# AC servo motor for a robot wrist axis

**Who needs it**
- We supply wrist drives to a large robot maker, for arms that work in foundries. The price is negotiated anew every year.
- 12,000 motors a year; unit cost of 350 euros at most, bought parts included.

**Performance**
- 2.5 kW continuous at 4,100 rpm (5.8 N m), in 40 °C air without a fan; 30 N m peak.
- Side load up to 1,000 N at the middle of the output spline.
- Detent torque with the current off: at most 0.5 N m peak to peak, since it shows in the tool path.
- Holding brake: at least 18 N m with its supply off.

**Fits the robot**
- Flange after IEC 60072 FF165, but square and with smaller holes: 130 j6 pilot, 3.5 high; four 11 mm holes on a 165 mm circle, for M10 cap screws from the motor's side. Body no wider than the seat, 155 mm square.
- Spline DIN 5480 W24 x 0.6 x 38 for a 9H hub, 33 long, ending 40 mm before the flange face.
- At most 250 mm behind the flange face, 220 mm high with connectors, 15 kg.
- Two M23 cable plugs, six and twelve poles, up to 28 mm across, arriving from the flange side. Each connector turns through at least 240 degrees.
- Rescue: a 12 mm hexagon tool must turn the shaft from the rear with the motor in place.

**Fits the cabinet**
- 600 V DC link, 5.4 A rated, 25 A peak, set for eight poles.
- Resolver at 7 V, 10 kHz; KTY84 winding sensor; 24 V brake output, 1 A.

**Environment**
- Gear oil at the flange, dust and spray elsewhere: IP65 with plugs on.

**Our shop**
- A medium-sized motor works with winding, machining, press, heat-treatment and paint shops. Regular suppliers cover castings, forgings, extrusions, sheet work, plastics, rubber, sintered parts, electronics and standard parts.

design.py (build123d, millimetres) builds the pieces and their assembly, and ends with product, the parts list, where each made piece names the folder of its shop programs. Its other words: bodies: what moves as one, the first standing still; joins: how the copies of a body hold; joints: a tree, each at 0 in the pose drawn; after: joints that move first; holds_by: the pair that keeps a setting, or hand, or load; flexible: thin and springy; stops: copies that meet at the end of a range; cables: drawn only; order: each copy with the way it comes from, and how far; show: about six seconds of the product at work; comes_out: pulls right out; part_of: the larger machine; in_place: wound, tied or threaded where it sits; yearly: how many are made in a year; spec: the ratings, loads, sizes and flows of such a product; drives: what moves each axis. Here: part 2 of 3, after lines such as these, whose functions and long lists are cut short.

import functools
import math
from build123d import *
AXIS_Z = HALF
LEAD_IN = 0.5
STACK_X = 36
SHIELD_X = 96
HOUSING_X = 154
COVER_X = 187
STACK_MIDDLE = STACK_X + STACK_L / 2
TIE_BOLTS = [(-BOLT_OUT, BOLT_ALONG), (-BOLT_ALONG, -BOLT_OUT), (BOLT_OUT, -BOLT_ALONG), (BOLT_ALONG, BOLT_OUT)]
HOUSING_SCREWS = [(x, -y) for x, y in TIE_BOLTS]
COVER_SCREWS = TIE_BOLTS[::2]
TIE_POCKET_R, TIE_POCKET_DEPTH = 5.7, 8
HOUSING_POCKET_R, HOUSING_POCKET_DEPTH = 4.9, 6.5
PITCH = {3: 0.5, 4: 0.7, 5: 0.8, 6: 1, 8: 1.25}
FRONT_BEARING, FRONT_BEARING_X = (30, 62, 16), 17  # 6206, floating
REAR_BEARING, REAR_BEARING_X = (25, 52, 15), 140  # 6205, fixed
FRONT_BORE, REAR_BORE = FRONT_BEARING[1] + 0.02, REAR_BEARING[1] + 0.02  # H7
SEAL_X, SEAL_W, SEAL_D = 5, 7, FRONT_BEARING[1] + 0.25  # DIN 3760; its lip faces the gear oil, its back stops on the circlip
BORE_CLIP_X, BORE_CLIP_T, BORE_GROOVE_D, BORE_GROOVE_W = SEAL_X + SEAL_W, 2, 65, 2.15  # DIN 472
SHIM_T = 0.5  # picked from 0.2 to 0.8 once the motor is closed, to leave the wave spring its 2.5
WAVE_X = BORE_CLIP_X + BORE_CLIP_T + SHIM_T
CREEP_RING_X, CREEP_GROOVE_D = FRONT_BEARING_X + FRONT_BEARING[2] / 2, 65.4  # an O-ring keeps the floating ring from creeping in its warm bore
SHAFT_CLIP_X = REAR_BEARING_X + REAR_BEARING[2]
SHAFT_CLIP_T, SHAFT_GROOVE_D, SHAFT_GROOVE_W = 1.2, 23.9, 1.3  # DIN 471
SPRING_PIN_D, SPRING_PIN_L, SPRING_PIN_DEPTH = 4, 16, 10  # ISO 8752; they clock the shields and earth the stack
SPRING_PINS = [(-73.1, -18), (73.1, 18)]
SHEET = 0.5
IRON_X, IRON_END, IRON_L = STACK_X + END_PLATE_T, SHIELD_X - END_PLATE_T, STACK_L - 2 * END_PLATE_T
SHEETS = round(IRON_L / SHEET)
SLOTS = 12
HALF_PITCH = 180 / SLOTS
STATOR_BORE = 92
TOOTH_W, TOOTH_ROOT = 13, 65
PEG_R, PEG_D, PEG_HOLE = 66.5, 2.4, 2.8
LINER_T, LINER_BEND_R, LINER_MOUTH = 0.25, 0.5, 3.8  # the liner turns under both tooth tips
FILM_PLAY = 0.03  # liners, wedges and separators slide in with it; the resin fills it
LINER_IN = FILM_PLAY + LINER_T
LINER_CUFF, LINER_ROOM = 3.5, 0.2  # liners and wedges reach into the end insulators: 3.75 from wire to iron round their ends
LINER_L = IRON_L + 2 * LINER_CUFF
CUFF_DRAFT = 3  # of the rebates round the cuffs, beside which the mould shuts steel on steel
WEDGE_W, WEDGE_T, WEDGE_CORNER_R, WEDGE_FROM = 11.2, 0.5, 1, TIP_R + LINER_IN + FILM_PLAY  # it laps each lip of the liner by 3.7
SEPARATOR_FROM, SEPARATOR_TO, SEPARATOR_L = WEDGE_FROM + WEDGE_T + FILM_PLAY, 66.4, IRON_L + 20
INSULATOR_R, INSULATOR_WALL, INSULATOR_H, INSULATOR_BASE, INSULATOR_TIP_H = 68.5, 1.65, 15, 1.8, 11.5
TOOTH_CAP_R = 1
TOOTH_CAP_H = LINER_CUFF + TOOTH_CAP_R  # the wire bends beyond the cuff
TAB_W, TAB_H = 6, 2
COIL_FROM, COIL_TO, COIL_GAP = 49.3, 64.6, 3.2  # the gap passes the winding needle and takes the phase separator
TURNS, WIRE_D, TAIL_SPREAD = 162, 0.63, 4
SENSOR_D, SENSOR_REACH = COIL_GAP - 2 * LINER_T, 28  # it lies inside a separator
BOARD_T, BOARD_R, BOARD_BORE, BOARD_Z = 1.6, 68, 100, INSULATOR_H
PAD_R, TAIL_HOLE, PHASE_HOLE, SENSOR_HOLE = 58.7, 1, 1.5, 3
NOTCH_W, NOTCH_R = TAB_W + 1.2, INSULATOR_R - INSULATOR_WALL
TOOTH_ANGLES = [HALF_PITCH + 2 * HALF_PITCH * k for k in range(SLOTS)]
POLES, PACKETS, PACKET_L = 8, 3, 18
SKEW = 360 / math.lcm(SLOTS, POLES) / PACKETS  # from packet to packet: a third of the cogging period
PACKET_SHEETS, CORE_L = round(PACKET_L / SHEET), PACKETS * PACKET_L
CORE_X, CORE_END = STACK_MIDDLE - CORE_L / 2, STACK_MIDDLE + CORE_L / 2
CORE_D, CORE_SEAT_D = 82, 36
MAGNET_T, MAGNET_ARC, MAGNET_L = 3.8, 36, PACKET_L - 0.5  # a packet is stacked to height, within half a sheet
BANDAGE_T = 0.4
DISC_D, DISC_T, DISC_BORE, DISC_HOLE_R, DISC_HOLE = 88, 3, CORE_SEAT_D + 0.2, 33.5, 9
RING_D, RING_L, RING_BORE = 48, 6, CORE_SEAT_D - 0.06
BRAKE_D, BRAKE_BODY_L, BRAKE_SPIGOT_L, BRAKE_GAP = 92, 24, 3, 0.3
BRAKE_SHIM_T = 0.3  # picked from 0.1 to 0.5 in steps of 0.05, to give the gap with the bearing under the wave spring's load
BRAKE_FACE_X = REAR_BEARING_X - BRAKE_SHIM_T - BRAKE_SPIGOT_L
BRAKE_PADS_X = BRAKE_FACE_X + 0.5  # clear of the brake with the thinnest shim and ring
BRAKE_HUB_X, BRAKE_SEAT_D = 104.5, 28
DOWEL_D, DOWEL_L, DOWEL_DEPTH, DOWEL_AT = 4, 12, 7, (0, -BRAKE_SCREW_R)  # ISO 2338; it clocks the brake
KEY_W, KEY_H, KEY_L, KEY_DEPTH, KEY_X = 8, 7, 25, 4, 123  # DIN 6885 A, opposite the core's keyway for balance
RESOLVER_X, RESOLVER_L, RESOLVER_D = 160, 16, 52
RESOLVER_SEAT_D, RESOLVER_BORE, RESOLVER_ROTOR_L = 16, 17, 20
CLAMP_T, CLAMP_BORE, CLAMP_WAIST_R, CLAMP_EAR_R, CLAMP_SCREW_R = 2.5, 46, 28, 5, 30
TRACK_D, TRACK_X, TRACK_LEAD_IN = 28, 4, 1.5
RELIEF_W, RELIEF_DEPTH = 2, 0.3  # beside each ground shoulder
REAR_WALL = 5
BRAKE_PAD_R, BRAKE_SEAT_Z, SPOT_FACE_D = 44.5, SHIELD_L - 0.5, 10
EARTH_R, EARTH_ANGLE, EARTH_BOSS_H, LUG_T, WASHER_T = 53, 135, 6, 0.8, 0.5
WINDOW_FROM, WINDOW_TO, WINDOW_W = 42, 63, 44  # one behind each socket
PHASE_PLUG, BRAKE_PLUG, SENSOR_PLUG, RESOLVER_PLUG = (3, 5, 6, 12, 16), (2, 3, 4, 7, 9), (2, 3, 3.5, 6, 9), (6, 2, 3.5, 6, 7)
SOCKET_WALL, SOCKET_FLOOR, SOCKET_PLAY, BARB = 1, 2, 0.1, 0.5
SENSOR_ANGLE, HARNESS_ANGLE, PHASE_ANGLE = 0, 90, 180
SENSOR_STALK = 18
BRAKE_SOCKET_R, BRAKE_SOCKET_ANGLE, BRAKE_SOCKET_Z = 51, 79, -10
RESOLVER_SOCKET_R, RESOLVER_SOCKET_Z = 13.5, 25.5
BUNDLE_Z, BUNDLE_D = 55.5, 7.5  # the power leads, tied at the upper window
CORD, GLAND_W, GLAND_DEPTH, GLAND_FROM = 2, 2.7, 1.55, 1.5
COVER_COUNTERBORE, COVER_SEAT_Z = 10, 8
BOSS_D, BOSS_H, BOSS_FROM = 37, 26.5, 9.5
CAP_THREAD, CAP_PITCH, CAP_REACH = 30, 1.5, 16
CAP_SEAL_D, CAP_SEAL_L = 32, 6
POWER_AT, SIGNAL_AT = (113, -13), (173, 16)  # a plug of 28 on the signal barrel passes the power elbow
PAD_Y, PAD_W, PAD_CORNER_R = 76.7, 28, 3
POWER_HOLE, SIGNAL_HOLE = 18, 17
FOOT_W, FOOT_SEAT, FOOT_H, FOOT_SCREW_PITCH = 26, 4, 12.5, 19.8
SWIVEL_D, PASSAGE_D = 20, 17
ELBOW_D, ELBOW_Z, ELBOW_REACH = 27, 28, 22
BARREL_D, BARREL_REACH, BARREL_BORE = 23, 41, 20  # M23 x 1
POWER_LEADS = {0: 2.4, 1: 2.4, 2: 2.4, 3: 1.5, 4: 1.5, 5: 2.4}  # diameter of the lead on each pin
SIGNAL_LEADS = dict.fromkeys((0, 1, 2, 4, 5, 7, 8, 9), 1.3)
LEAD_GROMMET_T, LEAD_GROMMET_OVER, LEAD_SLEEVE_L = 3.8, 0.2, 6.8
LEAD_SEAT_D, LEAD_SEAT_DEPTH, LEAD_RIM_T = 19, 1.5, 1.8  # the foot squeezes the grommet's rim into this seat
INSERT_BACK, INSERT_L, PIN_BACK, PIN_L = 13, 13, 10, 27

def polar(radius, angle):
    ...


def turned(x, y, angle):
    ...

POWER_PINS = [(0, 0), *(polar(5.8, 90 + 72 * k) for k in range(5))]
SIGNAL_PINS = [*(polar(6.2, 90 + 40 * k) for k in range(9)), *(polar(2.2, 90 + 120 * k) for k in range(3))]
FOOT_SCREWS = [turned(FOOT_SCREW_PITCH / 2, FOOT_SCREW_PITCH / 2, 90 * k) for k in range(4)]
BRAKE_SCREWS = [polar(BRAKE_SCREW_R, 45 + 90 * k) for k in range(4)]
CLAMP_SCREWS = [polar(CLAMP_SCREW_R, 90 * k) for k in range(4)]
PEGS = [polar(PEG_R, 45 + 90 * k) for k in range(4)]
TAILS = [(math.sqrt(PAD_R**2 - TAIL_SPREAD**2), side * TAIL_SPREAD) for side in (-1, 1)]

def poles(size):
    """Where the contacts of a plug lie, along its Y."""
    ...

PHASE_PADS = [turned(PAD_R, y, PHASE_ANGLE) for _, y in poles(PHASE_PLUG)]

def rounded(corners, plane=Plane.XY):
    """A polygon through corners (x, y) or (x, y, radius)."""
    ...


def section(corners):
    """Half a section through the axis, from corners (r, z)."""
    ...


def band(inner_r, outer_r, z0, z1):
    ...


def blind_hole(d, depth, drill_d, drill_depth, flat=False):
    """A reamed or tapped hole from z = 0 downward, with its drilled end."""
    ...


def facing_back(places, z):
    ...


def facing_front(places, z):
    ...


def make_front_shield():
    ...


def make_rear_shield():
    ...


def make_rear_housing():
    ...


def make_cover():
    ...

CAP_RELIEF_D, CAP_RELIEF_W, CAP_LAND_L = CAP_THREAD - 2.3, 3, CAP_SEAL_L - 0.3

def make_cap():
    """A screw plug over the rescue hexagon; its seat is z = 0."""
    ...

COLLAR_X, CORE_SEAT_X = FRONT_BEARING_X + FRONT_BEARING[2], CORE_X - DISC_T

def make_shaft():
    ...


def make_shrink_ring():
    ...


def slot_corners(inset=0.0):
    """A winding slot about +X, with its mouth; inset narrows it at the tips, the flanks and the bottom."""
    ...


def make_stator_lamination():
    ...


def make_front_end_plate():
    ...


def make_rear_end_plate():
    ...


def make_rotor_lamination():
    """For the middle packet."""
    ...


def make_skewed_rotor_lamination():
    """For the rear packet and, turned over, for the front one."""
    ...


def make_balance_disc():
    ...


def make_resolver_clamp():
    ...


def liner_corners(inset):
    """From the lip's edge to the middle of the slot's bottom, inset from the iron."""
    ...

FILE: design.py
def make_slot_liner():
    """Film folded to the bottom, the flanks and the tooth tips of the slot about +X; it stands out of both ends of the iron."""
    outer, inner = (half + [(x, -y, *r) for x, y, *r in half[-2::-1]] for half in (liner_corners(FILM_PLAY), liner_corners(LINER_IN)))
    with BuildPart() as liner:
        extrude(rounded(outer + inner[::-1]), LINER_L)
    return liner.part


def make_phase_separator():
    """Film folded once; it stands on the wedge of the slot about +X and springs against both coils."""
    r = COIL_GAP / 2
    with BuildPart() as separator:
        with BuildSketch():
            for radius, mode in ((r, Mode.ADD), (r - LINER_T, Mode.SUBTRACT)):
                with Locations((SEPARATOR_FROM + r, 0)):
                    Circle(radius, mode=mode)
                    Rectangle(SEPARATOR_TO - SEPARATOR_FROM - r, 2 * radius, align=(Align.MIN, Align.CENTER), mode=mode)
        extrude(amount=SEPARATOR_L)
    return separator.part


def make_slot_wedge():
    with BuildPart() as wedge:
        with BuildSketch():
            RectangleRounded(LINER_L, WEDGE_W, WEDGE_CORNER_R)
        extrude(amount=WEDGE_T)
    return wedge.part


def cuff_rooms():
    """What an end insulator leaves free round the ends of the liners."""
    with BuildPart() as rooms:
        with BuildSketch():
            with PolarLocations(0, SLOTS):
                add(rounded(slot_corners(-LINER_ROOM)))
        extrude(amount=INSULATOR_BASE)
        with BuildSketch(Plane.XY.offset(INSULATOR_BASE)):
            with PolarLocations(0, SLOTS):
                add(rounded(slot_corners(-LINER_ROOM)))
        extrude(amount=LINER_CUFF + 2 * LINER_ROOM - INSULATOR_BASE, taper=CUFF_DRAFT)
    return rooms.part


def make_end_insulator():
    """Keeps the coil heads off the iron and carries the ring board; z = 0 lies on the stack."""
    bore_r, wall_r, top = STATOR_BORE / 2 + 0.5, INSULATOR_R - INSULATOR_WALL, INSULATOR_H + TAB_H
    lean, cap_half = top * math.tan(math.radians(1)), TOOTH_W / 2 - LINER_ROOM
    with BuildSketch() as plan:
        Circle(INSULATOR_R - 0.5)
        Circle(bore_r, mode=Mode.SUBTRACT)
    with BuildSketch() as tips:
        with PolarLocations(0, SLOTS, HALF_PITCH):
            half = [(bore_r + 0.2, 0), (bore_r - 0.7, 9.5), (bore_r + 0.8, 9.5), (bore_r + 1.8, 5.5)]
            add(rounded(half + [(x, -y) for x, y in half[:0:-1]]))
    with BuildPart() as cap:  # the wire spans two rails
        half = [(cap_half, 0), (cap_half - 0.1, TOOTH_CAP_H, TOOTH_CAP_R), (cap_half - INSULATOR_WALL, TOOTH_CAP_H), (cap_half - INSULATOR_WALL - 0.1, INSULATOR_BASE, 0.5)]
        extrude(rounded(half + [(-x, *rest) for x, *rest in half[::-1]], Plane.YZ.offset(COIL_FROM - 0.2)), COIL_TO - COIL_FROM + 0.2)
    with BuildPart() as insulator:
        revolve(section([(wall_r, 0), (INSULATOR_R, 0), (INSULATOR_R - lean, top), (wall_r + lean, top)]), Axis.Z)
        with BuildSketch(Plane.XY.offset(INSULATOR_H)):
            Circle(INSULATOR_R + 1)
            with PolarLocations(INSULATOR_R, 4, 45):
                Rectangle(8, TAB_W, mode=Mode.SUBTRACT)
        extrude(amount=TAB_H, mode=Mode.SUBTRACT)
        with BuildSketch():
            add(plan.sketch)
            with PolarLocations((COIL_FROM + COIL_TO) / 2 - 0.1, SLOTS, HALF_PITCH):
                Rectangle(COIL_TO - COIL_FROM + 0.2, 2 * cap_half + 0.2, mode=Mode.SUBTRACT)
        extrude(amount=INSULATOR_BASE)
        add(cuff_rooms(), mode=Mode.SUBTRACT)
        with PolarLocations(0, SLOTS, HALF_PITCH):
            add(cap.part)
        extrude(tips.sketch, INSULATOR_TIP_H, taper=1)
        with facing_front(PEGS, 0):
            Cone(PEG_D / 2, PEG_D / 2 - 0.1, 2.5, align=(Align.CENTER, Align.CENTER, Align.MIN))
    return insulator.part


def power_hole(pin):
    """Where a lead passes the wall: behind the connector's axis, clear of the ring board."""
    return 2.8 + 0.6 * POWER_PINS[pin][1], -POWER_PINS[pin][0]


def signal_hole(pin):
    return 0.7 * SIGNAL_PINS[pin][1], -0.8 * SIGNAL_PINS[pin][0]


def lead_grommet(hole_d, leads, place):
    """Holds the leads under a connector, so that they twist in the swivel and not at their joints; z = 0 is its top."""
    r, rim_r = (hole_d + LEAD_GROMMET_OVER) / 2, LEAD_SEAT_D / 2
    with BuildPart() as grommet:
        revolve(section([(0, 0), (rim_r, 0), (rim_r, -LEAD_RIM_T), (r, -LEAD_RIM_T), (r, LEAD_IN - LEAD_GROMMET_T), (r - LEAD_IN, -LEAD_GROMMET_T), (0, -LEAD_GROMMET_T)]), Axis.Z)
        for pin, d in leads.items():  # a sleeve on each lead
            with Locations((*place(pin), -LEAD_GROMMET_T)):
                Cone(d / 2 + 0.7, d / 2 + 1, LEAD_SLEEVE_L - LEAD_GROMMET_T, align=(Align.CENTER, Align.CENTER, Align.MAX))
        for pin, d in leads.items():
            with Locations(place(pin)):
                Hole(d / 2, LEAD_SLEEVE_L)
    return grommet.part


def make_power_grommet():
    return lead_grommet(POWER_HOLE, POWER_LEADS, power_hole)


def make_signal_grommet():
    return lead_grommet(SIGNAL_HOLE, SIGNAL_LEADS, signal_hole)


def board_corners():
    """The notch of the ring board about +X."""
    return [(INSULATOR_R + 1, -NOTCH_W / 2), (NOTCH_R, -NOTCH_W / 2, 0.5), (NOTCH_R, NOTCH_W / 2, 0.5), (INSULATOR_R + 1, NOTCH_W / 2)]


def make_ring_board():
    """Joins the four coils of each phase in parallel, and the phases in star."""
    with BuildPart() as board:
        with BuildSketch():
            Circle(BOARD_R)
            Circle(BOARD_BORE / 2, mode=Mode.SUBTRACT)
            with PolarLocations(0, 4, 45):
                add(rounded(board_corners()), mode=Mode.SUBTRACT)
            with Locations(*[turned(*tail, angle) for angle in TOOTH_ANGLES for tail in TAILS]):
                Circle(TAIL_HOLE / 2, mode=Mode.SUBTRACT)
            with Locations(*PHASE_PADS):
                Circle(PHASE_HOLE / 2, mode=Mode.SUBTRACT)
            with PolarLocations(PAD_R, 1, SENSOR_ANGLE):
                Circle(SENSOR_HOLE / 2, mode=Mode.SUBTRACT)
        extrude(amount=BOARD_T)
    return board.part


# ---------------------------------------------------------------- wound in place
def make_coil():
    """Round the tooth along +X, both ends standing up to the ring board; z = 0 is the middle of the stack."""
    cos, sin = polar(1, HALF_PITCH)
    half_w, half_l = TOOTH_W / 2 + LINER_IN, IRON_L / 2 + TOOTH_CAP_H
    with BuildPart() as coil:
        for u in (COIL_FROM, COIL_TO):
            build = (u * sin - COIL_GAP / 2) / cos - half_w
            with BuildSketch(Plane.YZ.offset(u)):
                RectangleRounded(2 * (half_w + build), 2 * (half_l + build), TOOTH_CAP_R + build)
        loft(ruled=True)
        with BuildSketch(Plane.YZ.offset(COIL_FROM)):
            RectangleRounded(2 * half_w, 2 * half_l, TOOTH_CAP_R)
        extrude(amount=COIL_TO - COIL_FROM, mode=Mode.SUBTRACT)
        chamfer(coil.faces().sort_by(Axis.X)[-1].inner_wires()[0].edges(), 0.3)
        with BuildSketch(Plane.XY.offset(half_l + 2)):
            with Locations(*TAILS):
                Circle(WIRE_D / 2)
        extrude(amount=BOARD_Z + BOARD_T + 1 - TOOTH_CAP_H - 2)
    return coil.part


def tube(bore, d, length):
    with BuildPart() as part:
        revolve(band(bore / 2, d / 2, 0, length), Axis.Z)
    return part.part


def make_bandage():
    return tube(CORE_D + 2 * MAGNET_T, CORE_D + 2 * (MAGNET_T + BANDAGE_T), CORE_L)


# ---------------------------------------------------------------- bought parts
def make_magnet():
    with BuildPart() as magnet:
        revolve(Rot(0, 0, -MAGNET_ARC / 2) * band(CORE_D / 2, CORE_D / 2 + MAGNET_T, 0, MAGNET_L), Axis.Z, MAGNET_ARC)
    return magnet.part


def plug_outline(size, grow=0.0):
    """One corner is cut off, as the key."""
    count, pitch, thickness = size[:3]
    x, y, key = thickness / 2 + grow, count * pitch / 2 + 0.2 + grow, thickness / 4
    return rounded([(x, -y), (x, y), (key - x, y), (-x, y - key), (-x, -y)])


def socket_height(size):
    return SOCKET_FLOOR + size[3]


def socket(size):
    """It stands on z = 0, open upward; the latch catches on its +X side."""
    count, pitch, thickness, depth, _ = size
    side, top = thickness / 2 + SOCKET_PLAY + SOCKET_WALL, socket_height(size)
    with BuildPart() as shroud:
        Box(2 * side, count * pitch + 0.4 + 2 * (SOCKET_PLAY + SOCKET_WALL), top, align=(Align.CENTER, Align.CENTER, Align.MIN))
        extrude(Pos(0, 0, SOCKET_FLOOR) * plug_outline(size, SOCKET_PLAY), depth, mode=Mode.SUBTRACT)
        chamfer(shroud.faces().sort_by(Axis.Z)[-1].inner_wires()[0].edges(), 0.4)
        extrude(section([(side, top - 2.5), (side + BARB + SOCKET_PLAY, top - 2.5), (side + BARB + SOCKET_PLAY, top - 2), (side, top - 0.5)]), 1.5, both=True)
        with facing_back(poles(size), SOCKET_FLOOR):
            Cylinder(pitch / 8, 0.7 * depth, align=(Align.CENTER, Align.CENTER, Align.MIN))
    return shroud.part


def make_plug(size):
    """As it sits in its socket, with its crimped contacts; the leads leave its top."""
    _, pitch, thickness, depth, grip = size
    top, hook = socket_height(size) + grip, socket_height(size) - 2.55
    catch = thickness / 2 + 2 * SOCKET_PLAY + SOCKET_WALL
    arm = catch + BARB + 0.05
    with BuildPart() as plug:
        extrude(Pos(0, 0, SOCKET_FLOOR) * plug_outline(size), depth + grip)
        chamfer(plug.edges().group_by(Axis.Z)[0], 0.3)
        extrude(section([(0, top), (0, top - 1.5), (arm, top - 1.5), (arm, hook), (catch, hook), (catch, hook - 0.5), (arm, hook - 2), (arm + 0.7, hook - 2), (arm + 0.7, top)]), 1.5, both=True)
        with facing_front(poles(size), SOCKET_FLOOR):
            Hole(pitch / 8, 0.8 * depth)
    return plug.part


def make_phase_socket():
    """Its three pins are soldered through the ring board."""
    with BuildPart() as header:
        add(socket(PHASE_PLUG))
        with Locations(*poles(PHASE_PLUG)):
            Cylinder(PHASE_HOLE / 2 - 0.1, BOARD_T + 1, align=(Align.CENTER, Align.CENTER, Align.MAX))
    return header.part


def make_temperature_sensor():
    """A glass bead in two sleeves, which run unbroken into the moulded stalk of its socket; z = 0 lies on the ring board."""
    r = SENSOR_D / 2
    with BuildPart() as sensor:
        revolve(section([(0, -SENSOR_REACH), (r, -SENSOR_REACH, 1), (r, 0), (4.5, 0), (4.5, 2), (2.75, 3), (2.75, SENSOR_STALK), (0, SENSOR_STALK)]), Axis.Z)
        with Locations((0, 0, SENSOR_STALK)):
            add(socket(SENSOR_PLUG))
    return sensor.part


def race_r(size):
    return size[0] / 2 + 0.16 * (size[1] - size[0])


def balls(size):
    """Radius of the ball circle and of a ball."""
    return (size[0] + size[1]) / 4, 0.145 * (size[1] - size[0])


def make_inner_ring(size):
    r, width = size[0] / 2, size[2]
    pitch_r, ball_r = balls(size)
    with BuildPart() as ring:
        revolve(section([(r, 0, 0.8), (race_r(size), 0), (race_r(size), width), (r, width, 0.8)]), Axis.Z)
        with Locations((0, 0, width / 2)), PolarLocations(pitch_r, 9, 20):
            Sphere(ball_r)
    return ring.part


def make_outer_ring(size):
    """With its shields."""
    r, width, lip_r = size[1] / 2, size[2], race_r(size) + 0.1
    pitch_r, ball_r = balls(size)
    land_r = 2 * pitch_r - race_r(size)
    with BuildPart() as ring:
        revolve(section([(lip_r, 0.5), (land_r + 1, 0.5), (land_r + 1, 0), (r, 0, 0.8), (r, width, 0.8), (land_r + 1, width), (land_r + 1, width - 0.5), (lip_r, width - 0.5),
                         (lip_r, width - 1.5), (land_r, width - 1.5), (land_r, 1.5), (lip_r, 1.5)]), Axis.Z)
        with Locations((0, 0, width / 2)):
            Torus(pitch_r, ball_r + 0.02, mode=Mode.SUBTRACT)
    return ring.part


def make_rear_bearing_ring(outer):
    bore, outside, width = REAR_BEARING
    with BuildPart() as ring:
        if outer:
            r, lip_r = outside / 2, race_r(REAR_BEARING) + 0.2
            revolve(section([(lip_r, 0), (r - 0.3, 0), (r, 0.3), (r, width - 0.3), (r - 0.3, width), (lip_r, width)]), Axis.Z)
        else:
            revolve(band(bore / 2, race_r(REAR_BEARING), 0, width), Axis.Z)
    return ring.part


def make_shaft_seal():
    r, lip_r = SEAL_D / 2, TRACK_D / 2
    with BuildPart() as seal:
        revolve(section([(lip_r + 0.6, 0), (r - 0.4, 0), (r, 0.4), (r, SEAL_W - 0.8), (r - 0.4, SEAL_W), (r - 1.8, SEAL_W), (r - 1.8, 1.8), (lip_r + 2.5, 1.8), (lip_r + 3, SEAL_W - 0.5),
                         (lip_r + 1, SEAL_W - 0.5), (lip_r - 0.25, SEAL_W - 1.8), (lip_r + 1.2, 2)]), Axis.Z)
    return seal.part


def make_circlip(groove_d, thickness, width, way):
    """As it sits in its groove; way is 1 on a shaft and -1 in a bore."""
    r, lug = groove_d / 2, 0.6 * width + 0.6
    with BuildPart() as clip:
        with BuildSketch():
            with Locations((0, way * -0.2 * width)):
                Circle(r + way * 0.8 * width)
            with Locations(*[polar(r + way * lug, 90 + side * 17) for side in (-1, 1)]):
                Circle(lug - 0.1, mode=Mode.ADD if way > 0 else Mode.SUBTRACT)
        free_edge = extrude(amount=thickness, mode=Mode.PRIVATE)
        if way > 0:
            add(free_edge)
            Cylinder(r, 3 * thickness, mode=Mode.SUBTRACT)
        else:
            Cylinder(r, thickness, align=(Align.CENTER, Align.CENTER, Align.MIN))
            add(free_edge, mode=Mode.SUBTRACT)
        extrude(rounded([(0, 0), polar(2 * r, 80), polar(2 * r, 100)]), thickness, mode=Mode.SUBTRACT)
        with Locations(*[polar(r + way * lug, 90 + side * 17) for side in (-1, 1)]):
            Hole(1, thickness)
    return clip.part


def make_wave_spring():
    """Four waves of 0.8 strip, drawn 0.1 into the shim and the bearing that it presses apart."""
    strip, height = 0.8, FRONT_BEARING_X - WAVE_X
    swing = (height - strip) / 2 + 0.1
    rims = [Edge.make_spline([Vector(*polar(r, a), (height - strip) / 2 + swing * math.cos(math.radians(4 * a))) for a in range(0, 360, 15)], periodic=True) for r in (26.8, 30.6)]
    with BuildPart() as spring:
        add(Solid.extrude(Face.make_surface_from_curves(*rims), (0, 0, strip)))
    return spring.part


def make_key():
    with BuildPart() as key:
        with BuildSketch():
            SlotOverall(KEY_L - 0.2, KEY_W)
        extrude(amount=KEY_H)
    return key.part


BRAKE_SOCKET = Rot(0, 0, BRAKE_SOCKET_ANGLE) * Pos(BRAKE_SOCKET_R, 0, BRAKE_SOCKET_Z)
RESOLVER_SOCKET = Location(Plane((0, RESOLVER_SOCKET_R, RESOLVER_SOCKET_Z), (0, 0, 1), (0, 1, 0)))


def make_brake_magnet():
    """Poles, magnet ring and release coil; z = 0 is its back, with the spigot."""
    r, length = BRAKE_D / 2, BRAKE_BODY_L
    with BuildPart() as magnet:
        revolve(section([(20, -length), (29, -length), (29, 0.5 - length), (39, 0.5 - length), (39, -length), (r - 0.5, -length), (r, 0.5 - length), (r, -10), (r - 1, -10), (r - 1, -7), (r, -7), (r, -0.5), (r - 0.5, 0),
                         (REAR_BORE / 2 - 0.03, 0), (REAR_BORE / 2 - 0.03, BRAKE_SPIGOT_L - 0.4), (REAR_BORE / 2 - 0.4, BRAKE_SPIGOT_L), (22.5, BRAKE_SPIGOT_L), (22.5, 0), (20, 0)]), Axis.Z)
        with facing_back(BRAKE_SCREWS, 0):
            add(blind_hole(5, 11.5, 4.2, 13), mode=Mode.SUBTRACT)
        with Locations(DOWEL_AT):
            CounterSinkHole(DOWEL_D / 2 + 0.02, DOWEL_D / 2 + LEAD_IN, DOWEL_L / 2, 90)
        with Locations(BRAKE_SOCKET):  # the coil's socket, on its outlet
            add(socket(BRAKE_PLUG))
            Box(BRAKE_SOCKET_R - r + 1, 8, 4, align=(Align.MAX, Align.CENTER, Align.MAX))
    return magnet.part


def make_brake_armature():
    """Hub, flat spring and armature."""
    face, end, r = BRAKE_FACE_X - BRAKE_BODY_L - BRAKE_GAP - BRAKE_HUB_X, REAR_BEARING_X - BRAKE_HUB_X, BRAKE_SEAT_D / 2
    with BuildPart() as armature:
        revolve(section([(r + 0.5, 0), (36, 0), (36, 3.2), (34, 3.2), (34, 4), (45, 4), (45, face), (23, face), (23, 3.2), (19, 3.2), (19, end - 2.5), (16.5, end - 2.5), (16.5, end), (r, end), (r, 0.5)]), Axis.Z)
        with Locations((0, r - KEY_DEPTH + KEY_H / 2 + 0.15, end / 2 - 2)):
            Box(KEY_W + 0.02, KEY_H + 0.3, end - 2, mode=Mode.SUBTRACT)
        with Locations((0, r - KEY_DEPTH + KEY_H / 2 + 0.15, 0)):
            Box(KEY_W + 0.02, KEY_H + 0.3, 4, mode=Mode.SUBTRACT)
        with BuildSketch(Plane.XY.offset(4)):  # rivet heads
            with PolarLocations(40.5, 3):
                Circle(2.5)
        extrude(amount=-1.2)
    return armature.part


def make_resolver_stator():
    r = RESOLVER_D / 2
    with BuildPart() as stator:
        revolve(section([(17.5, -2), (22, -2, 1), (22, 0), (r - 0.4, 0), (r, 0.4), (r, RESOLVER_L), (22, RESOLVER_L), (22, RESOLVER_ROTOR_L, 1), (17.5, RESOLVER_ROTOR_L), (17.5, RESOLVER_L), (16.5, RESOLVER_L), (16.5, 0), (17.5, 0)]), Axis.Z)
        with Locations((0, 19.5, RESOLVER_ROTOR_L)):  # the socket and its outlet pass the clamp's bore
            Box(10, 3, RESOLVER_SOCKET_Z - RESOLVER_ROTOR_L - RESOLVER_PLUG[2] / 2 - 0.6, align=(Align.CENTER, Align.CENTER, Align.MIN))
        with Locations(RESOLVER_SOCKET):
            add(socket(RESOLVER_PLUG))
    return stator.part


def make_resolver_rotor():
    r, length = RESOLVER_BORE / 2, RESOLVER_ROTOR_L
    with BuildPart() as rotor:
        revolve(section([(r, 0), (11, 0), (11, 1), (16.1, 1), (16.1, 8), (14, 8), (14, 10), (16.1, 10), (16.1, length - 3), (11, length - 3), (11, length), (r, length)]), Axis.Z)
    return rotor.part


def make_tolerance_ring():
    return tube(RESOLVER_SEAT_D - 0.04, RESOLVER_BORE + 0.04, RESOLVER_L)


def make_lead_clip():
    """It grips the edge of a window at the origin, and its tie holds the power leads; z = 0 is the middle of the wall."""
    jaw, loop = REAR_WALL / 2 - 0.02, Plane((0, BUNDLE_Z - WINDOW_FROM, -REAR_WALL / 2 - 3.5))
    with BuildPart() as clip:
        half = [(2, jaw + 1.5), (-5, jaw + 1.5), (-5, jaw + 0.5), (-4, jaw), (0.3, jaw)]
        extrude(rounded(half + [(y, -z) for y, z in half[::-1]], Plane.YZ), 4, both=True)
        with BuildSketch(loop):
            Circle(BUNDLE_D / 2 + 1)
            Rectangle(4, BUNDLE_Z - WINDOW_FROM - 0.3, align=(Align.CENTER, Align.MAX))
            Circle(BUNDLE_D / 2, mode=Mode.SUBTRACT)
        extrude(amount=3)
    return clip.part


LUG_L = 15


def make_earth_lug():
    with BuildPart() as lug:
        with BuildSketch():
            Circle(4)
            with Locations((5, 0)):
                Rectangle(8, 3.6)
            Circle(2.15, mode=Mode.SUBTRACT)
        extrude(amount=LUG_T)
        with BuildSketch(Plane((LUG_L - 7, 0, 2.1), (0, 1, 0), (1, 0, 0))):
            Circle(2.1)
        extrude(amount=7)
    return lug.part


def make_o_ring(bore, cord):
    with BuildPart() as ring:
        Torus((bore + cord) / 2, cord / 2)
    return ring.part


def make_cap_screw(d, length):
    """ISO 4762."""
    head_d, socket = {3: (5.5, 2.5), 4: (7, 3), 5: (8.5, 4), 6: (10, 5)}[d]
    with BuildPart() as screw:
        revolve(section([(0, -length), (0.4 * d, -length), (d / 2, 0.1 * d - length), (d / 2, 0), (head_d / 2, 0), (head_d / 2, 0.9 * d), (head_d / 2 - 0.1 * d, d), (0, d)]), Axis.Z)
        with BuildSketch(Plane.XY.offset(d)):
            RegularPolygon(socket / 2, 6, major_radius=False)
        extrude(amount=-0.55 * d, mode=Mode.SUBTRACT)
    return screw.part


def make_dowel():
    with BuildPart() as dowel:
        Cylinder(DOWEL_D / 2, DOWEL_L, align=(Align.CENTER, Align.CENTER, Align.MIN))
        chamfer(dowel.edges().filter_by(GeomType.CIRCLE), 0.5)
    return dowel.part


def make_spring_pin():
    """As it sits, squeezed by its holes."""
    r, length = SPRING_PIN_D / 2 + 0.02, SPRING_PIN_L
    with BuildPart() as pin:
        revolve(section([(r - 0.8, 0), (r - 0.3, 0), (r, 0.8), (r, length - 0.8), (r - 0.3, length), (r - 0.8, length)]), Axis.Z, 345)
    return pin.part


STOP_ARC, SWIVEL_ARC = 20, 270  # a lug on the elbow's neck runs in a groove of the foot


def swivel_track(start, arc, play):
    with BuildPart() as track:
        revolve(Rot(0, 0, start) * band(SWIVEL_D / 2 - 0.5, SWIVEL_D / 2 + 0.9 + play, 8 - play, 10 + play), Axis.Z, arc)
    return track.part


def make_connector_foot():
    half = FOOT_W / 2
    with BuildPart() as foot:
        with BuildSketch():
            RectangleRounded(FOOT_W, FOOT_W, 1.5)
        extrude(amount=FOOT_H)
        revolve(section([(0, 0), (19, 0), (19, FOOT_SEAT + 1), (half + 0.3, 10), (half - 1, 10.5), (half - 1, FOOT_H), (0, FOOT_H)]), Axis.Z, mode=Mode.INTERSECT)
        with BuildSketch(Plane.XY.offset(FOOT_SEAT)):
            with PolarLocations(FOOT_SCREW_PITCH / math.sqrt(2) + 3 * math.sqrt(2), 4, 45):
                RectangleRounded(11.8, 11.8, 2.9, rotation=45)
        extrude(amount=FOOT_H, mode=Mode.SUBTRACT)
        revolve(section([(0, 0), (PASSAGE_D / 2 + 0.3, 0), (PASSAGE_D / 2 + 0.3, 5), (SWIVEL_D / 2, 5), (SWIVEL_D / 2, FOOT_H), (0, FOOT_H)]), Axis.Z, mode=Mode.SUBTRACT)
        revolve(band(9.5, 11.6, 0, 1.15), Axis.Z, mode=Mode.SUBTRACT)
        add(swivel_track(-(SWIVEL_ARC + STOP_ARC) / 2, SWIVEL_ARC + STOP_ARC, 0.05), mode=Mode.SUBTRACT)
        with Locations(*FOOT_SCREWS):
            Hole(1.6, FOOT_SEAT + 1)
    return foot.part


def make_connector_elbow():
    """The barrel points along -X; z = 0 is the underside of the foot."""
    r, waist, forward = ELBOW_D / 2, FOOT_H + 2.7, Plane((0, 0, ELBOW_Z), (0, 1, 0), (-1, 0, 0))

    def plan(proud):
        half = [(-ELBOW_REACH - 1, r + 0.1 + proud), (3 + proud / 2, r + 0.1 + proud, 3), (r - 0.8 + proud, 4.2 + proud / 2, 2)]
        return rounded(half + [(x, -y, *rest) for x, y, *rest in half[::-1]])

    with BuildPart() as lid:  # the faceted back, behind the mitre
        extrude(plan(0.4), ELBOW_Z + r + 2)
        extrude(section([(-9, ELBOW_Z - 7.5), (-2.5, ELBOW_Z - 2.5, 2), (9, waist), (r + 1, waist), (r + 1, ELBOW_Z + r + 1.5), (10.5, ELBOW_Z + r + 1.5), (-9, ELBOW_Z - 6)]), r + 2, both=True, mode=Mode.INTERSECT)
        with BuildSketch(Plane.YZ):
            with Locations((0, ELBOW_Z - 10)):
                RectangleRounded(ELBOW_D + 1.4, ELBOW_D + 21.4, r - 1.5)
        extrude(amount=r + 2, both=True, mode=Mode.INTERSECT)
    with BuildPart() as elbow:
        with BuildSketch(forward.offset(-r)):
            Circle(r)
        extrude(amount=ELBOW_REACH + r)
        fillet(elbow.edges().group_by(Axis.X)[0], 1)
        extrude(plan(0), ELBOW_Z + r + 2, mode=Mode.INTERSECT)
        neck_r = SWIVEL_D / 2 - 0.03
        revolve(section([(0, 5), (neck_r, 5), (neck_r, FOOT_H), (11.2, FOOT_H), (11.2, waist - 0.2), (r - 1.1, waist + 0.6), (r - 1.1, ELBOW_Z), (0, ELBOW_Z)]), Axis.Z)
        add(lid.part)
        with Locations((-12.5, 0, ELBOW_Z - 1)):  # spanner pads
            Box(5.5, ELBOW_D + 0.4, 7)
        add(swivel_track(-STOP_ARC / 2, STOP_ARC, 0))
        with BuildSketch():
            Circle(PASSAGE_D / 2)
        extrude(amount=ELBOW_Z + 3, mode=Mode.SUBTRACT)
        with BuildSketch(forward.offset(-4)):
            Circle(PASSAGE_D / 2 + 0.7)
        extrude(amount=INSERT_BACK + 4, mode=Mode.SUBTRACT)
        with BuildSketch(forward.offset(INSERT_BACK)):
            Circle(BARREL_D / 2 - 0.5)
        extrude(amount=ELBOW_REACH, mode=Mode.SUBTRACT)
    return elbow.part

def make_connector_barrel(quick_lock):
    """z is measured from the swivel's axis. The power barrel has the flats of a quick-lock thread."""
    r = BARREL_D / 2
    with BuildPart() as barrel:
        revolve(section([(BARREL_BORE / 2, INSERT_BACK), (r - 0.5, INSERT_BACK), (r - 0.5, ELBOW_REACH), (r + 0.2, ELBOW_REACH), (r + 0.2, ELBOW_REACH + 2), (r - 0.6, ELBOW_REACH + 2.5), (r - 0.6, ELBOW_REACH + 4),
                         (r, ELBOW_REACH + 4.5), (r, BARREL_REACH - 0.7), (r - 0.7, BARREL_REACH), (BARREL_BORE / 2, BARREL_REACH)]), Axis.Z)
        if quick_lock:
            with BuildSketch(Plane.XY.offset(BARREL_REACH - 7)):
                with PolarLocations(r + 0.4, 3, 90):
                    Rectangle(2, 12)
            extrude(amount=7, mode=Mode.SUBTRACT)
    return barrel.part


def make_connector_insert(pins, pin_d):
    with BuildPart() as insert:
        with BuildSketch(Plane.XY.offset(INSERT_BACK)):
            Circle(BARREL_BORE / 2)
            with Locations(*pins):
                Circle(pin_d / 2, mode=Mode.SUBTRACT)
        extrude(amount=INSERT_L)
        with BuildSketch(Plane.XY.offset(INSERT_BACK + INSERT_L)):  # shroud, with the key that clocks the plug
            Circle(BARREL_BORE / 2)
            Circle(BARREL_BORE / 2 - 1, mode=Mode.SUBTRACT)
            with Locations((0, 1.2 - BARREL_BORE / 2)):
                Rectangle(2.5, 1.6)
        extrude(amount=BARREL_REACH - INSERT_BACK - INSERT_L - 1.5)
    return insert.part


def make_connector_pin(d):
    with BuildPart() as pin:
        revolve(section([(0, PIN_BACK), (d / 2 + 0.4, PIN_BACK), (d / 2 + 0.4, INSERT_BACK), (d / 2, INSERT_BACK), (d / 2, PIN_BACK + PIN_L, 0.4 * d), (0, PIN_BACK + PIN_L)]), Axis.Z)
    return pin.part


# ---------------------------------------------------------------- places
def on_axis(x, y=0.0, z=0.0, angle=0.0):
    """A piece's z along the shaft, its X along y and its Y upward."""
    return Location(Plane((x, y, AXIS_Z + z), (0, 1, 0), (1, 0, 0))) * Rot(0, 0, angle)


def on_top(at, dx=0.0, dy=0.0, dz=0.0):
    return Location((at[0] + dx, at[1] + dy, AXIS_Z + PAD_Y + dz))


def in_barrel(at, pin=(0, 0)):
    return on_top(at, dz=ELBOW_Z) * Location(Plane((0, -pin[0], pin[1]), (0, -1, 0), (-1, 0, 0)))


def pole_angle(row, pole):
    return 360 / POLES * pole + (row - 1) * SKEW


FLIP = Rot(0, 180, 0)
SWIVEL_RANGE = [-SWIVEL_ARC / 2, SWIVEL_ARC / 2]  # evenly about the place where the leads are untwisted
CAP_X = COVER_X + BOSS_H
BOARD_X = IRON_END + BOARD_Z
GLAND_MIDDLE = GLAND_FROM + GLAND_W / 2
LUG_ANGLE = 39  # toward the tied leads
EARTH = on_axis(HOUSING_X + EARTH_BOSS_H, *polar(EARTH_R, EARTH_ANGLE), LUG_ANGLE)
ON_PHASES, ON_SENSOR = (on_axis(BOARD_X + BOARD_T, *polar(PAD_R, angle), angle + 180) for angle in (PHASE_ANGLE, SENSOR_ANGLE))  # latches toward the shaft
IN_SENSOR, IN_BRAKE, IN_RESOLVER = ON_SENSOR * Pos(0, 0, SENSOR_STALK), on_axis(BRAKE_FACE_X) * BRAKE_SOCKET, on_axis(RESOLVER_X) * RESOLVER_SOCKET

if __name__ == "__main__":
    stator_sheet, liner, wedge, separator, insulator, coil = make_stator_lamination(), make_slot_liner(), make_slot_wedge(), make_phase_separator(), make_end_insulator(), make_coil()
    middle_sheet, skewed_sheet, magnet, disc = make_rotor_lamination(), make_skewed_rotor_lamination(), make_magnet(), make_balance_disc()
    spring_pin, elbow, power_pin, signal_pin = make_spring_pin(), make_connector_elbow(), make_connector_pin(2), make_connector_pin(1)
    tie_bolt, housing_screw, brake_screw, cover_screw, small_screw = (make_cap_screw(*size) for size in ((6, 120), (5, 35), (5, 25), (5, 16), (3, 8)))
    foot, spigot_ring, foot_ring = make_connector_foot(), make_o_ring(136.5, CORD), make_o_ring(19.5, 1.5)
    assembly = Compound(children=[
        on_axis(0) * make_front_shield(),  # Front shield-1
        on_axis(SHIELD_X) * make_rear_shield(),  # Rear shield-1
        on_axis(HOUSING_X) * make_rear_housing(),  # Rear housing-1
        on_axis(COVER_X) * make_cover(),  # Cover-1
        on_axis(CAP_X) * make_cap(),  # Cap-1
        on_axis(IRON_X) * make_front_end_plate(),  # Front end plate-1
        on_axis(IRON_END) * make_rear_end_plate(),  # Rear end plate-1
        *[on_axis(IRON_X + k * SHEET) * stator_sheet for k in range(SHEETS)],  # Stator lamination
        *[on_axis(IRON_X - LINER_CUFF, angle=a - HALF_PITCH) * liner for a in TOOTH_ANGLES],  # Slot liner
        *[on_axis(STACK_MIDDLE, angle=a - HALF_PITCH) * Pos(WEDGE_FROM, 0, 0) * Rot(0, 90, 0) * wedge for a in TOOTH_ANGLES],  # Slot wedge
        *[on_axis(STACK_MIDDLE - SEPARATOR_L / 2, angle=a - HALF_PITCH) * separator for a in TOOTH_ANGLES],  # Phase separator
        on_axis(IRON_X) * FLIP * insulator,  # End insulator-1
        on_axis(IRON_END) * insulator,  # End insulator-2
        *[on_axis(STACK_MIDDLE, angle=a) * coil for a in TOOTH_ANGLES],  # Coil
        on_axis(BOARD_X) * make_ring_board(),  # Ring board-1
        ON_PHASES * make_phase_socket(),  # Phase socket-1
        ON_SENSOR * make_temperature_sensor(),  # Temperature sensor-1
        on_axis(0) * make_shaft(),  # Shaft-1
        *[on_axis(CORE_X + (k + 1) * SHEET) * FLIP * skewed_sheet for k in range(PACKET_SHEETS)],  # Skewed rotor lamination
        *[on_axis(CORE_X + PACKET_L + k * SHEET) * middle_sheet for k in range(PACKET_SHEETS)],  # Rotor lamination
        *[on_axis(CORE_END - PACKET_L + k * SHEET) * skewed_sheet for k in range(PACKET_SHEETS)],  # Skewed rotor lamination
        *[on_axis(x, angle=180 / POLES) * disc for x in (CORE_SEAT_X, CORE_END)],  # Balance disc
        on_axis(CORE_END + DISC_T + RING_L) * FLIP * make_shrink_ring(),  # Shrink ring-1
        *[on_axis(CORE_X + (row + 0.5) * PACKET_L - MAGNET_L / 2, angle=pole_angle(row, pole)) * magnet for row in range(PACKETS) for pole in range(POLES)],  # Magnet
        on_axis(CORE_X) * make_bandage(),  # Bandage-1
        on_axis(FRONT_BEARING_X) * make_inner_ring(FRONT_BEARING),  # Front bearing inner ring-1
        on_axis(FRONT_BEARING_X) * make_outer_ring(FRONT_BEARING),  # Front bearing outer ring-1
        on_axis(REAR_BEARING_X) * make_rear_bearing_ring(False),  # Rear bearing inner ring-1
        on_axis(REAR_BEARING_X) * make_rear_bearing_ring(True),  # Rear bearing outer ring-1
        on_axis(SEAL_X + SEAL_W) * FLIP * make_shaft_seal(),  # Shaft seal-1
        on_axis(BORE_CLIP_X) * make_circlip(BORE_GROOVE_D, BORE_CLIP_T, 6, -1),  # Bore circlip-1
        on_axis(WAVE_X - SHIM_T) * tube(50, FRONT_BEARING[1] - 0.2, SHIM_T),  # Shim-1
        on_axis(WAVE_X) * make_wave_spring(),  # Wave spring-1
        on_axis(SHAFT_CLIP_X) * make_circlip(SHAFT_GROOVE_D, SHAFT_CLIP_T, 3, 1),  # Shaft circlip-1
        on_axis(CREEP_RING_X) * make_o_ring(61.5, CORD),  # Bearing O-ring-1
        Location((KEY_X, 0, AXIS_Z - BRAKE_SEAT_D / 2 + KEY_DEPTH)) * FLIP * make_key(),  # Key-1
        on_axis(BRAKE_HUB_X, angle=180) * make_brake_armature(),  # Brake armature-1
        on_axis(BRAKE_FACE_X) * make_brake_magnet(),  # Brake magnet-1
        on_axis(REAR_BEARING_X - BRAKE_SHIM_T) * tube(42, REAR_BEARING[1] - 0.2, BRAKE_SHIM_T),  # Brake shim-1
        on_axis(BRAKE_PADS_X + DOWEL_DEPTH - DOWEL_L, *DOWEL_AT) * make_dowel(),  # Dowel-1
        on_axis(RESOLVER_X + RELIEF_W) * make_tolerance_ring(),  # Tolerance ring-1
        on_axis(RESOLVER_X) * make_resolver_rotor(),  # Resolver rotor-1
        on_axis(RESOLVER_X) * make_resolver_stator(),  # Resolver stator-1
        on_axis(RESOLVER_X + RESOLVER_L) * make_resolver_clamp(),  # Resolver clamp-1
        ON_PHASES * make_plug(PHASE_PLUG),  # Phase plug-1
        IN_BRAKE * make_plug(BRAKE_PLUG),  # Brake plug-1
        IN_SENSOR * make_plug(SENSOR_PLUG),  # Sensor plug-1
        IN_RESOLVER * make_plug(RESOLVER_PLUG),  # Resolver plug-1
        on_axis(HOUSING_X - REAR_WALL / 2, POWER_AT[1], WINDOW_FROM) * make_lead_clip(),  # Lead clip-1
        EARTH * make_earth_lug(),  # Earth lug-1
        EARTH * Pos(0, 0, LUG_T) * tube(4.3, 9, WASHER_T),  # Earth washer-1
        EARTH * Pos(0, 0, LUG_T + WASHER_T) * make_cap_screw(4, 8),  # Earth screw-1
        *[on_axis(x, *p) * spring_pin for x in (STACK_X - SPRING_PIN_DEPTH, SHIELD_X + SPRING_PIN_DEPTH - SPRING_PIN_L) for p in SPRING_PINS],  # Spring pin
        *[on_axis(HOUSING_X - TIE_POCKET_DEPTH, *p) * tie_bolt for p in TIE_BOLTS],  # Tie bolt
        *[on_axis(SHIELD_X + BRAKE_SEAT_Z, *p) * brake_screw for p in BRAKE_SCREWS],  # Brake screw
        *[on_axis(RESOLVER_X + RESOLVER_L + CLAMP_T, *p) * small_screw for p in CLAMP_SCREWS],  # Clamp screw
        *[on_axis(COVER_X - HOUSING_POCKET_DEPTH, *p) * housing_screw for p in HOUSING_SCREWS],  # Housing screw
        *[on_axis(COVER_X + COVER_SEAT_Z, *p) * cover_screw for p in COVER_SCREWS],  # Cover screw
        *[on_top(at, *p, FOOT_SEAT) * small_screw for at in (POWER_AT, SIGNAL_AT) for p in FOOT_SCREWS],  # Connector screw
        *[on_axis(x) * spigot_ring for x in (HOUSING_X + GLAND_MIDDLE, COVER_X - GLAND_MIDDLE)],  # Housing O-ring
        on_axis(CAP_X - GLAND_MIDDLE) * make_o_ring(28.5, CORD),  # Cap O-ring-1
        *[on_top(at, dz=0.575) * foot_ring for at in (POWER_AT, SIGNAL_AT)],  # Connector O-ring
        on_top(POWER_AT, dz=LEAD_RIM_T - LEAD_SEAT_DEPTH) * make_power_grommet(),  # Power lead grommet-1
        on_top(SIGNAL_AT, dz=LEAD_RIM_T - LEAD_SEAT_DEPTH) * make_signal_grommet(),  # Signal lead grommet-1
        on_top(POWER_AT) * foot,  # Power foot-1
        on_top(POWER_AT) * elbow,  # Power elbow-1
        in_barrel(POWER_AT) * make_connector_barrel(True),  # Power barrel-1
        in_barrel(POWER_AT) * make_connector_insert(POWER_PINS, 2),  # Power insert-1
        *[in_barrel(POWER_AT, p) * power_pin for p in POWER_PINS],  # Power pin
        on_top(SIGNAL_AT) * foot,  # Signal foot-1
        on_top(SIGNAL_AT) * elbow,  # Signal elbow-1
        in_barrel(SIGNAL_AT) * make_connector_barrel(False),  # Signal barrel-1
        in_barrel(SIGNAL_AT) * make_connector_insert(SIGNAL_PINS, 1),  # Signal insert-1
        *[in_barrel(SIGNAL_AT, p) * signal_pin for p in SIGNAL_PINS],  # Signal pin
    ])


# ---------------------------------------------------------------- wiring
def bent(corners, d):
    """Points and headings of a wire along corners (x, y, z from the shaft's line), bent at three diameters."""
    corners = [Vector(p) + Vector(0, 0, AXIS_Z) for p in corners]
    points = [(corners[0], (corners[1] - corners[0]).normalized())]
    for before, corner, after in zip(corners, corners[1:], corners[2:]):
        into, out = (corner - before).normalized(), (after - corner).normalized()
        back = max(3.1 * d * math.tan(math.radians(into.get_angle(out)) / 2), 1.5)
        points += [(corner - into * back, into), (corner + out * back, out)]
    return points + [(corners[-1], (corners[-1] - corners[-2]).normalized())]


def lead(d, colour, body, at, pin, hole, drop_to, way):
    """A wire from its pin down through the swivel, where it is free to twist, through the grommet, and on along the corners in way."""
    x, y, z = at[0] + d / 2 + 0.45 * pin[1], at[1] - pin[0], PAD_Y + ELBOW_Z + pin[1]  # bowed toward the back of the elbow, as slack
    riser = (at[0] + hole[0], at[1] + hole[1])
    ways = ((body, bent([(at[0] - PIN_BACK, y, z), (x, y, z), (x, y, PAD_Y)], d)[:-1]), ("frame", bent([(*riser, PAD_Y), (*riser, drop_to), *way], d)))
    return {"d": d, "finish": f"{colour} plastic", "through": [[on, [round(v, 2) for v in p], [round(v, 3) for v in heading]] for on, points in ways for p, heading in points]}


def point_of(place, *point):
    """A point of a placed piece, measured from the shaft's line."""
    return tuple((place * Pos(*point)).position - Vector(0, 0, AXIS_Z))


def contact(place, size, pole):
    return point_of(place, *poles(size)[pole], socket_height(size) + size[4])


IN_BUNDLE = {0: (0, 0), 1: (0, 2.5), 2: (2.5, 0), 3: (1.3, -2.1), 4: (-1.3, -2.1), 5: (-2.5, 0)}  # where the lead of each power pin lies in the clip's tie
GATHER_X = (133, 142)


def power_lead(colour, pin, turn_x, end):
    """Rearward, away from the armature, through the tie and the upper window; it turns at turn_x behind the shield's floor, toward the corners in end."""
    y, (across, up) = POWER_AT[1] + power_hole(pin)[1], IN_BUNDLE[pin]
    tied = (POWER_AT[1] + across, BUNDLE_Z + up)
    gather = [(GATHER_X[0], y, tied[1]), (GATHER_X[1], *tied)] if across else []
    drop_to, slant = (68.5, [(GATHER_X[0] - 6, y, tied[1])]) if up < 0 else (tied[1], [])  # the brake's leads slant away from the ring board
    return lead(POWER_LEADS[pin], colour, "power connector", POWER_AT, POWER_PINS[pin], power_hole(pin), drop_to, [*slant, *gather, (turn_x, *tied), *end])


def plugged_lead(colour, pin, turn_x, end):
    """Its loop behind the floor is the slack for pulling the plug."""
    return power_lead(colour, pin, turn_x, [(turn_x, *end[1:]), end])


def signal_lead(colour, pin, way, drop_to=60):
    return lead(SIGNAL_LEADS[pin], colour, "signal connector", SIGNAL_AT, SIGNAL_PINS[pin], signal_hole(pin), drop_to, way)


SLACK_FOLDS, SLACK_TOP, SLACK_STEP = ((191, 12), (176, 4)), 57, 9  # (x, offset in y) of each fold in the resolver's leads


def resolver_lead(colour, pin, pole):
    """Its two folds are the slack for turning the resolver's stator to zero, by up to half an electrical turn either way."""
    x, y, z = contact(IN_RESOLVER, RESOLVER_PLUG, pole)
    folds = [(fold_x, y + aside, SLACK_TOP - (k + down) * SLACK_STEP) for k, (fold_x, aside) in enumerate(SLACK_FOLDS) for down in (0, 1)]
    return signal_lead(colour, pin, [*folds, (x, y, folds[-1][2]), (x, y, z)], SLACK_TOP + signal_hole(pin)[0])


def sensor_lead(colour, pin, pole):
    end = contact(IN_SENSOR, SENSOR_PLUG, pole)
    return signal_lead(colour, pin, [(SIGNAL_AT[0] + signal_hole(pin)[0], *end[1:]), end])


LUG_END = point_of(EARTH, LUG_L, 0, 2.1)


def copies(name, count=1):
    return [f"{name}-{k + 1}" for k in range(count)]


def thread(male, d, pitch, start, end):
    return {"male": male, "d": d, "pitch": pitch, "from": list(start), "to": list(end)}


def put(names, way, travel):
    return {"put": [names] if isinstance(names, str) else names, "from": list(way), "travel": travel}


def connector_parts(kind, pins):
    return [f"{kind} elbow-1", f"{kind} barrel-1", f"{kind} insert-1", *copies(f"{kind} pin", len(pins))]


def connector_steps(kind, pins, k):
    """The screws are set in under the elbow, which is swung aside for the driver."""
    screws = [{"put": [name], "path": [[0, 0, 8.1], [0, math.copysign(25, y), 0]]} for name, (_, y) in zip(copies("Connector screw", 8)[4 * k:], FOOT_SCREWS)]
    return [put(f"{kind} lead grommet-1", UP, 10), put(f"Connector O-ring-{k + 1}", UP, 10), put([f"{kind} foot-1", *connector_parts(kind, pins)], UP, 20), *screws]


def connector_pieces(kind, name, insert_colour, pin_grams):
    return {f"{kind} foot": {"bought": name, "material": "zinc", "finish": PAINT, "grams": 20},
            f"{kind} elbow": {"bought": name, "material": "zinc", "finish": PAINT, "grams": 70},
            f"{kind} barrel": {"bought": name, "material": "brass", "finish": "nickel", "grams": 20},
            f"{kind} insert": {"bought": name, "material": "PA6-GF30 V0", "finish": f"{insert_colour} plastic", "grams": 6},
            f"{kind} pin": {"bought": name, "material": "brass", "finish": "gold", "grams": pin_grams}}


PAINT = "#17171a paint"  # the motor is painted whole after its test, with flange face, shaft and barrels masked; each piece lists its share
FRONT, REAR, UP, DOWN = (-1, 0, 0), (1, 0, 0), (0, 0, 1), (0, 0, -1)
COILS, MAGNETS, SKEWED = copies("Coil", SLOTS), copies("Magnet", POLES * PACKETS), copies("Skewed rotor lamination", 2 * PACKET_SHEETS)
STATOR_SHEETS = copies("Stator lamination", SHEETS)
STACK = ["Front end plate-1", *STATOR_SHEETS, "Rear end plate-1"]
ROTOR_SHEETS = [*SKEWED[:PACKET_SHEETS], *copies("Rotor lamination", PACKET_SHEETS), *SKEWED[PACKET_SHEETS:]]
RESOLVER = "frameless brushless resolver size 21, 7 V 10 kHz, with 6-pole socket"
FRONT_BEARING_NAME = "deep-groove ball bearing 6206-2Z C3 30x62x16, with high-temperature polyurea grease"
REAR_BEARING_NAME = "deep-groove ball bearing 6205-2Z C3 25x52x15, with high-temperature polyurea grease"

product = {
    "name": "AC servo motor for a robot wrist axis, 2.5 kW, with brake and resolver",
    "yearly": 12000,
    "part_of": "six-axis industrial robot",
    "pieces": {
        "Front shield": {"folder": "front_shield", "material": "aluminium A380", "finish": PAINT},
        "Rear shield": {"folder": "rear_shield", "material": "aluminium A380", "finish": PAINT},
        "Rear housing": {"folder": "rear_housing", "material": "aluminium A380", "finish": PAINT},
        "Cover": {"folder": "cover", "material": "aluminium A380", "finish": PAINT, "threads": [thread(False, CAP_THREAD, CAP_PITCH, (0, 0, BOSS_H - CAP_SEAL_L), (0, 0, BOSS_FROM))]},
        "Cap": {"folder": "cap", "material": "free-cutting steel 11SMnPb30", "finish": PAINT, "threads": [thread(True, CAP_THREAD, CAP_PITCH, (0, 0, -CAP_REACH), (0, 0, -CAP_LAND_L - CAP_RELIEF_W))]},
        "Stator lamination": {"folder": "stator_lamination", "material": "electrical steel M400-50A", "finish": PAINT},
        "Front end plate": {"folder": "front_end_plate", "material": "steel DC01", "finish": PAINT},
        "Rear end plate": {"folder": "rear_end_plate", "material": "steel DC01", "finish": PAINT},
        "Rotor lamination": {"folder": "rotor_lamination", "material": "electrical steel M400-50A", "finish": "steel"},
        "Skewed rotor lamination": {"folder": "skewed_rotor_lamination", "material": "electrical steel M400-50A", "finish": "steel"},
        "Phase separator": {"folder": "phase_separator", "material": "PET", "finish": "#e8e2cf plastic"},
        "Slot liner": {"folder": "slot_liner", "material": "PET", "finish": "#e8e2cf plastic"},
        "Slot wedge": {"folder": "slot_wedge", "material": "PET", "finish": "#e8e2cf plastic"},
        "End insulator": {"folder": "end_insulator", "material": "PPS-GF40", "finish": "#d9d2b8 plastic"},
        "Ring board": {"folder": "ring_board", "material": "FR4", "finish": "green plastic"},
        "Shaft": {"folder": "shaft", "material": "steel C45", "finish": "steel"},
        "Balance disc": {"folder": "balance_disc", "material": "aluminium 5052-H32", "finish": "aluminium"},
        "Shrink ring": {"folder": "shrink_ring", "material": "steel C45", "finish": "steel"},
        "Resolver clamp": {"folder": "resolver_clamp", "material": "galvanised steel DX51D", "finish": "zinc steel"},
        "Power lead grommet": {"folder": "power_grommet", "material": "silicone", "finish": "#b5482f rubber"},
        "Signal lead grommet": {"folder": "signal_grommet", "material": "silicone", "finish": "#b5482f rubber"},
        "Coil": {"bought": f"enamelled copper wire {WIRE_D} mm, class 200, {TURNS} turns", "material": "copper", "finish": "copper", "grams": 80},
        "Bandage": {"bought": "glass-fibre banding tape with epoxy resin", "material": "glass fibre", "finish": "#c9b36b plastic", "grams": 12},
        "Magnet": {"bought": "NdFeB N38UH arc magnet R41 x 3.8 x 17.5, 36 degrees", "material": "neodymium", "finish": "nickel", "grams": 13.5},
        "Temperature sensor": {"bought": "winding temperature sensor KTY84-130, 2 mA, reinforced insulation to IEC 61800-5-1, with 2-pole socket", "material": "PPS-GF40", "finish": "white plastic", "grams": 2},
        "Phase socket": {"bought": "keyed latching board connector socket, 3 poles, 5 mm pitch, 600 V 25 A", "material": "PA6-GF30 V0", "finish": "white plastic", "grams": 3},
        "Phase plug": {"bought": "keyed latching crimp connector plug, 3 poles, 5 mm pitch, 600 V 25 A", "material": "PA6-GF30 V0", "finish": "white plastic", "grams": 4},
        "Brake plug": {"bought": "keyed latching crimp connector plug, 2 poles, 3 mm pitch, 5 A", "material": "PA6-GF30 V0", "finish": "black plastic", "grams": 0.6},
        "Sensor plug": {"bought": "keyed latching crimp connector plug, 2 poles, 3 mm pitch, 1 A", "material": "PA6-GF30 V0", "finish": "white plastic", "grams": 0.5},
        "Resolver plug": {"bought": "keyed latching crimp connector plug, 6 poles, 2 mm pitch, 1 A", "material": "PA6-GF30 V0", "finish": "white plastic", "grams": 0.8},
        "Front bearing inner ring": {"bought": FRONT_BEARING_NAME, "material": "bearing steel 100Cr6", "finish": "steel", "grams": 95},
        "Front bearing outer ring": {"bought": FRONT_BEARING_NAME, "material": "bearing steel 100Cr6", "finish": "steel", "grams": 105},
        "Rear bearing inner ring": {"bought": REAR_BEARING_NAME, "material": "bearing steel 100Cr6", "finish": "steel", "grams": 40},
        "Rear bearing outer ring": {"bought": REAR_BEARING_NAME, "material": "bearing steel 100Cr6", "finish": "steel", "grams": 90},
        "Shaft seal": {"bought": "radial shaft seal DIN 3760 A 28x62x7 FKM", "material": "rubber FKM", "finish": "#5a3426 rubber", "grams": 22},
        "Bore circlip": {"bought": "circlip DIN 472 62x2", "material": "spring steel", "finish": "blackened steel", "grams": 13, "flexible": True},
        "Shaft circlip": {"bought": "circlip DIN 471 25x1.2", "material": "spring steel", "finish": "blackened steel", "grams": 2, "flexible": True},
        "Shim": {"bought": "shim ring DIN 988 50x62x0.5", "material": "steel", "finish": "steel", "grams": 4},
        "Brake shim": {"bought": "shim ring DIN 988 42x52x0.3", "material": "steel", "finish": "steel", "grams": 1.7},
        "Wave spring": {"bought": "wave spring washer for a 62 mm bearing, 300 N", "material": "spring steel", "finish": "blackened steel", "grams": 4.3, "flexible": True},
        "Key": {"bought": "parallel key DIN 6885 A 8x7x25", "material": "steel C45", "finish": "steel", "grams": 10},
        "Brake magnet": {"bought": "permanent-magnet holding brake 24 V 19 W 22 N m, 92 mm, magnet body with 2-pole socket", "material": "steel", "finish": "zinc steel", "grams": 950,
                         "threads": [thread(False, 5, PITCH[5], (*p, 0), (*p, -11.5)) for p in BRAKE_SCREWS]},
        "Brake armature": {"bought": "armature with flat spring and 28 mm H6 hub, size 92", "material": "steel", "finish": "blackened steel", "grams": 370},
        "Resolver stator": {"bought": RESOLVER, "material": "steel", "finish": "steel", "grams": 150},
        "Resolver rotor": {"bought": RESOLVER, "material": "steel", "finish": "copper", "grams": 65},
        "Tolerance ring": {"bought": "tolerance ring for a 16 mm shaft in a 17 mm bore, 16 long", "material": "stainless spring steel 301", "finish": "steel", "grams": 2},
        "Lead clip": {"bought": "edge clip with cable tie, for a 5 mm wall, heat stabilised", "material": "PA6", "finish": "black plastic", "grams": 1},
        "Earth lug": {"bought": "crimp ring terminal DIN 46234 M4, 1.5 mm2", "material": "copper", "finish": "tin", "grams": 1},
        "Earth washer": {"bought": "DIN137 M4"},
        "Earth screw": {"bought": "ISO4762 M4x8"},
        "Dowel": {"bought": "ISO2338 4x12"},
        "Spring pin": {"bought": "slotted spring pin ISO 8752 4x16", "material": "spring steel", "finish": "steel", "grams": 1},
        "Tie bolt": {"bought": "ISO4762 M6x120", "finish": PAINT},
        "Brake screw": {"bought": "ISO4762 M5x25"},
        "Clamp screw": {"bought": "ISO4762 M3x8"},
        "Housing screw": {"bought": "ISO4762 M5x35", "finish": PAINT},
        "Cover screw": {"bought": "ISO4762 M5x16", "finish": PAINT},
        "Connector screw": {"bought": "ISO4762 M3x8", "finish": PAINT},
        "Housing O-ring": {"bought": "ORING 136.5x2", "material": "rubber FKM"},
        "Bearing O-ring": {"bought": "ORING 61.5x2", "material": "rubber FKM"},
        "Cap O-ring": {"bought": "ORING 28.5x2", "material": "rubber FKM"},
        "Connector O-ring": {"bought": "ORING 19.5x1.5", "material": "rubber FKM"},
        **connector_pieces("Power", "angled rotatable M23 power receptacle with friction swivel, 6 pins, 630 V 28 A", "#1d7f9c", 0.8),
        **connector_pieces("Signal", "angled rotatable M23 signal receptacle with friction swivel, 12 pins, 160 V 7 A", "black", 0.2),
    },
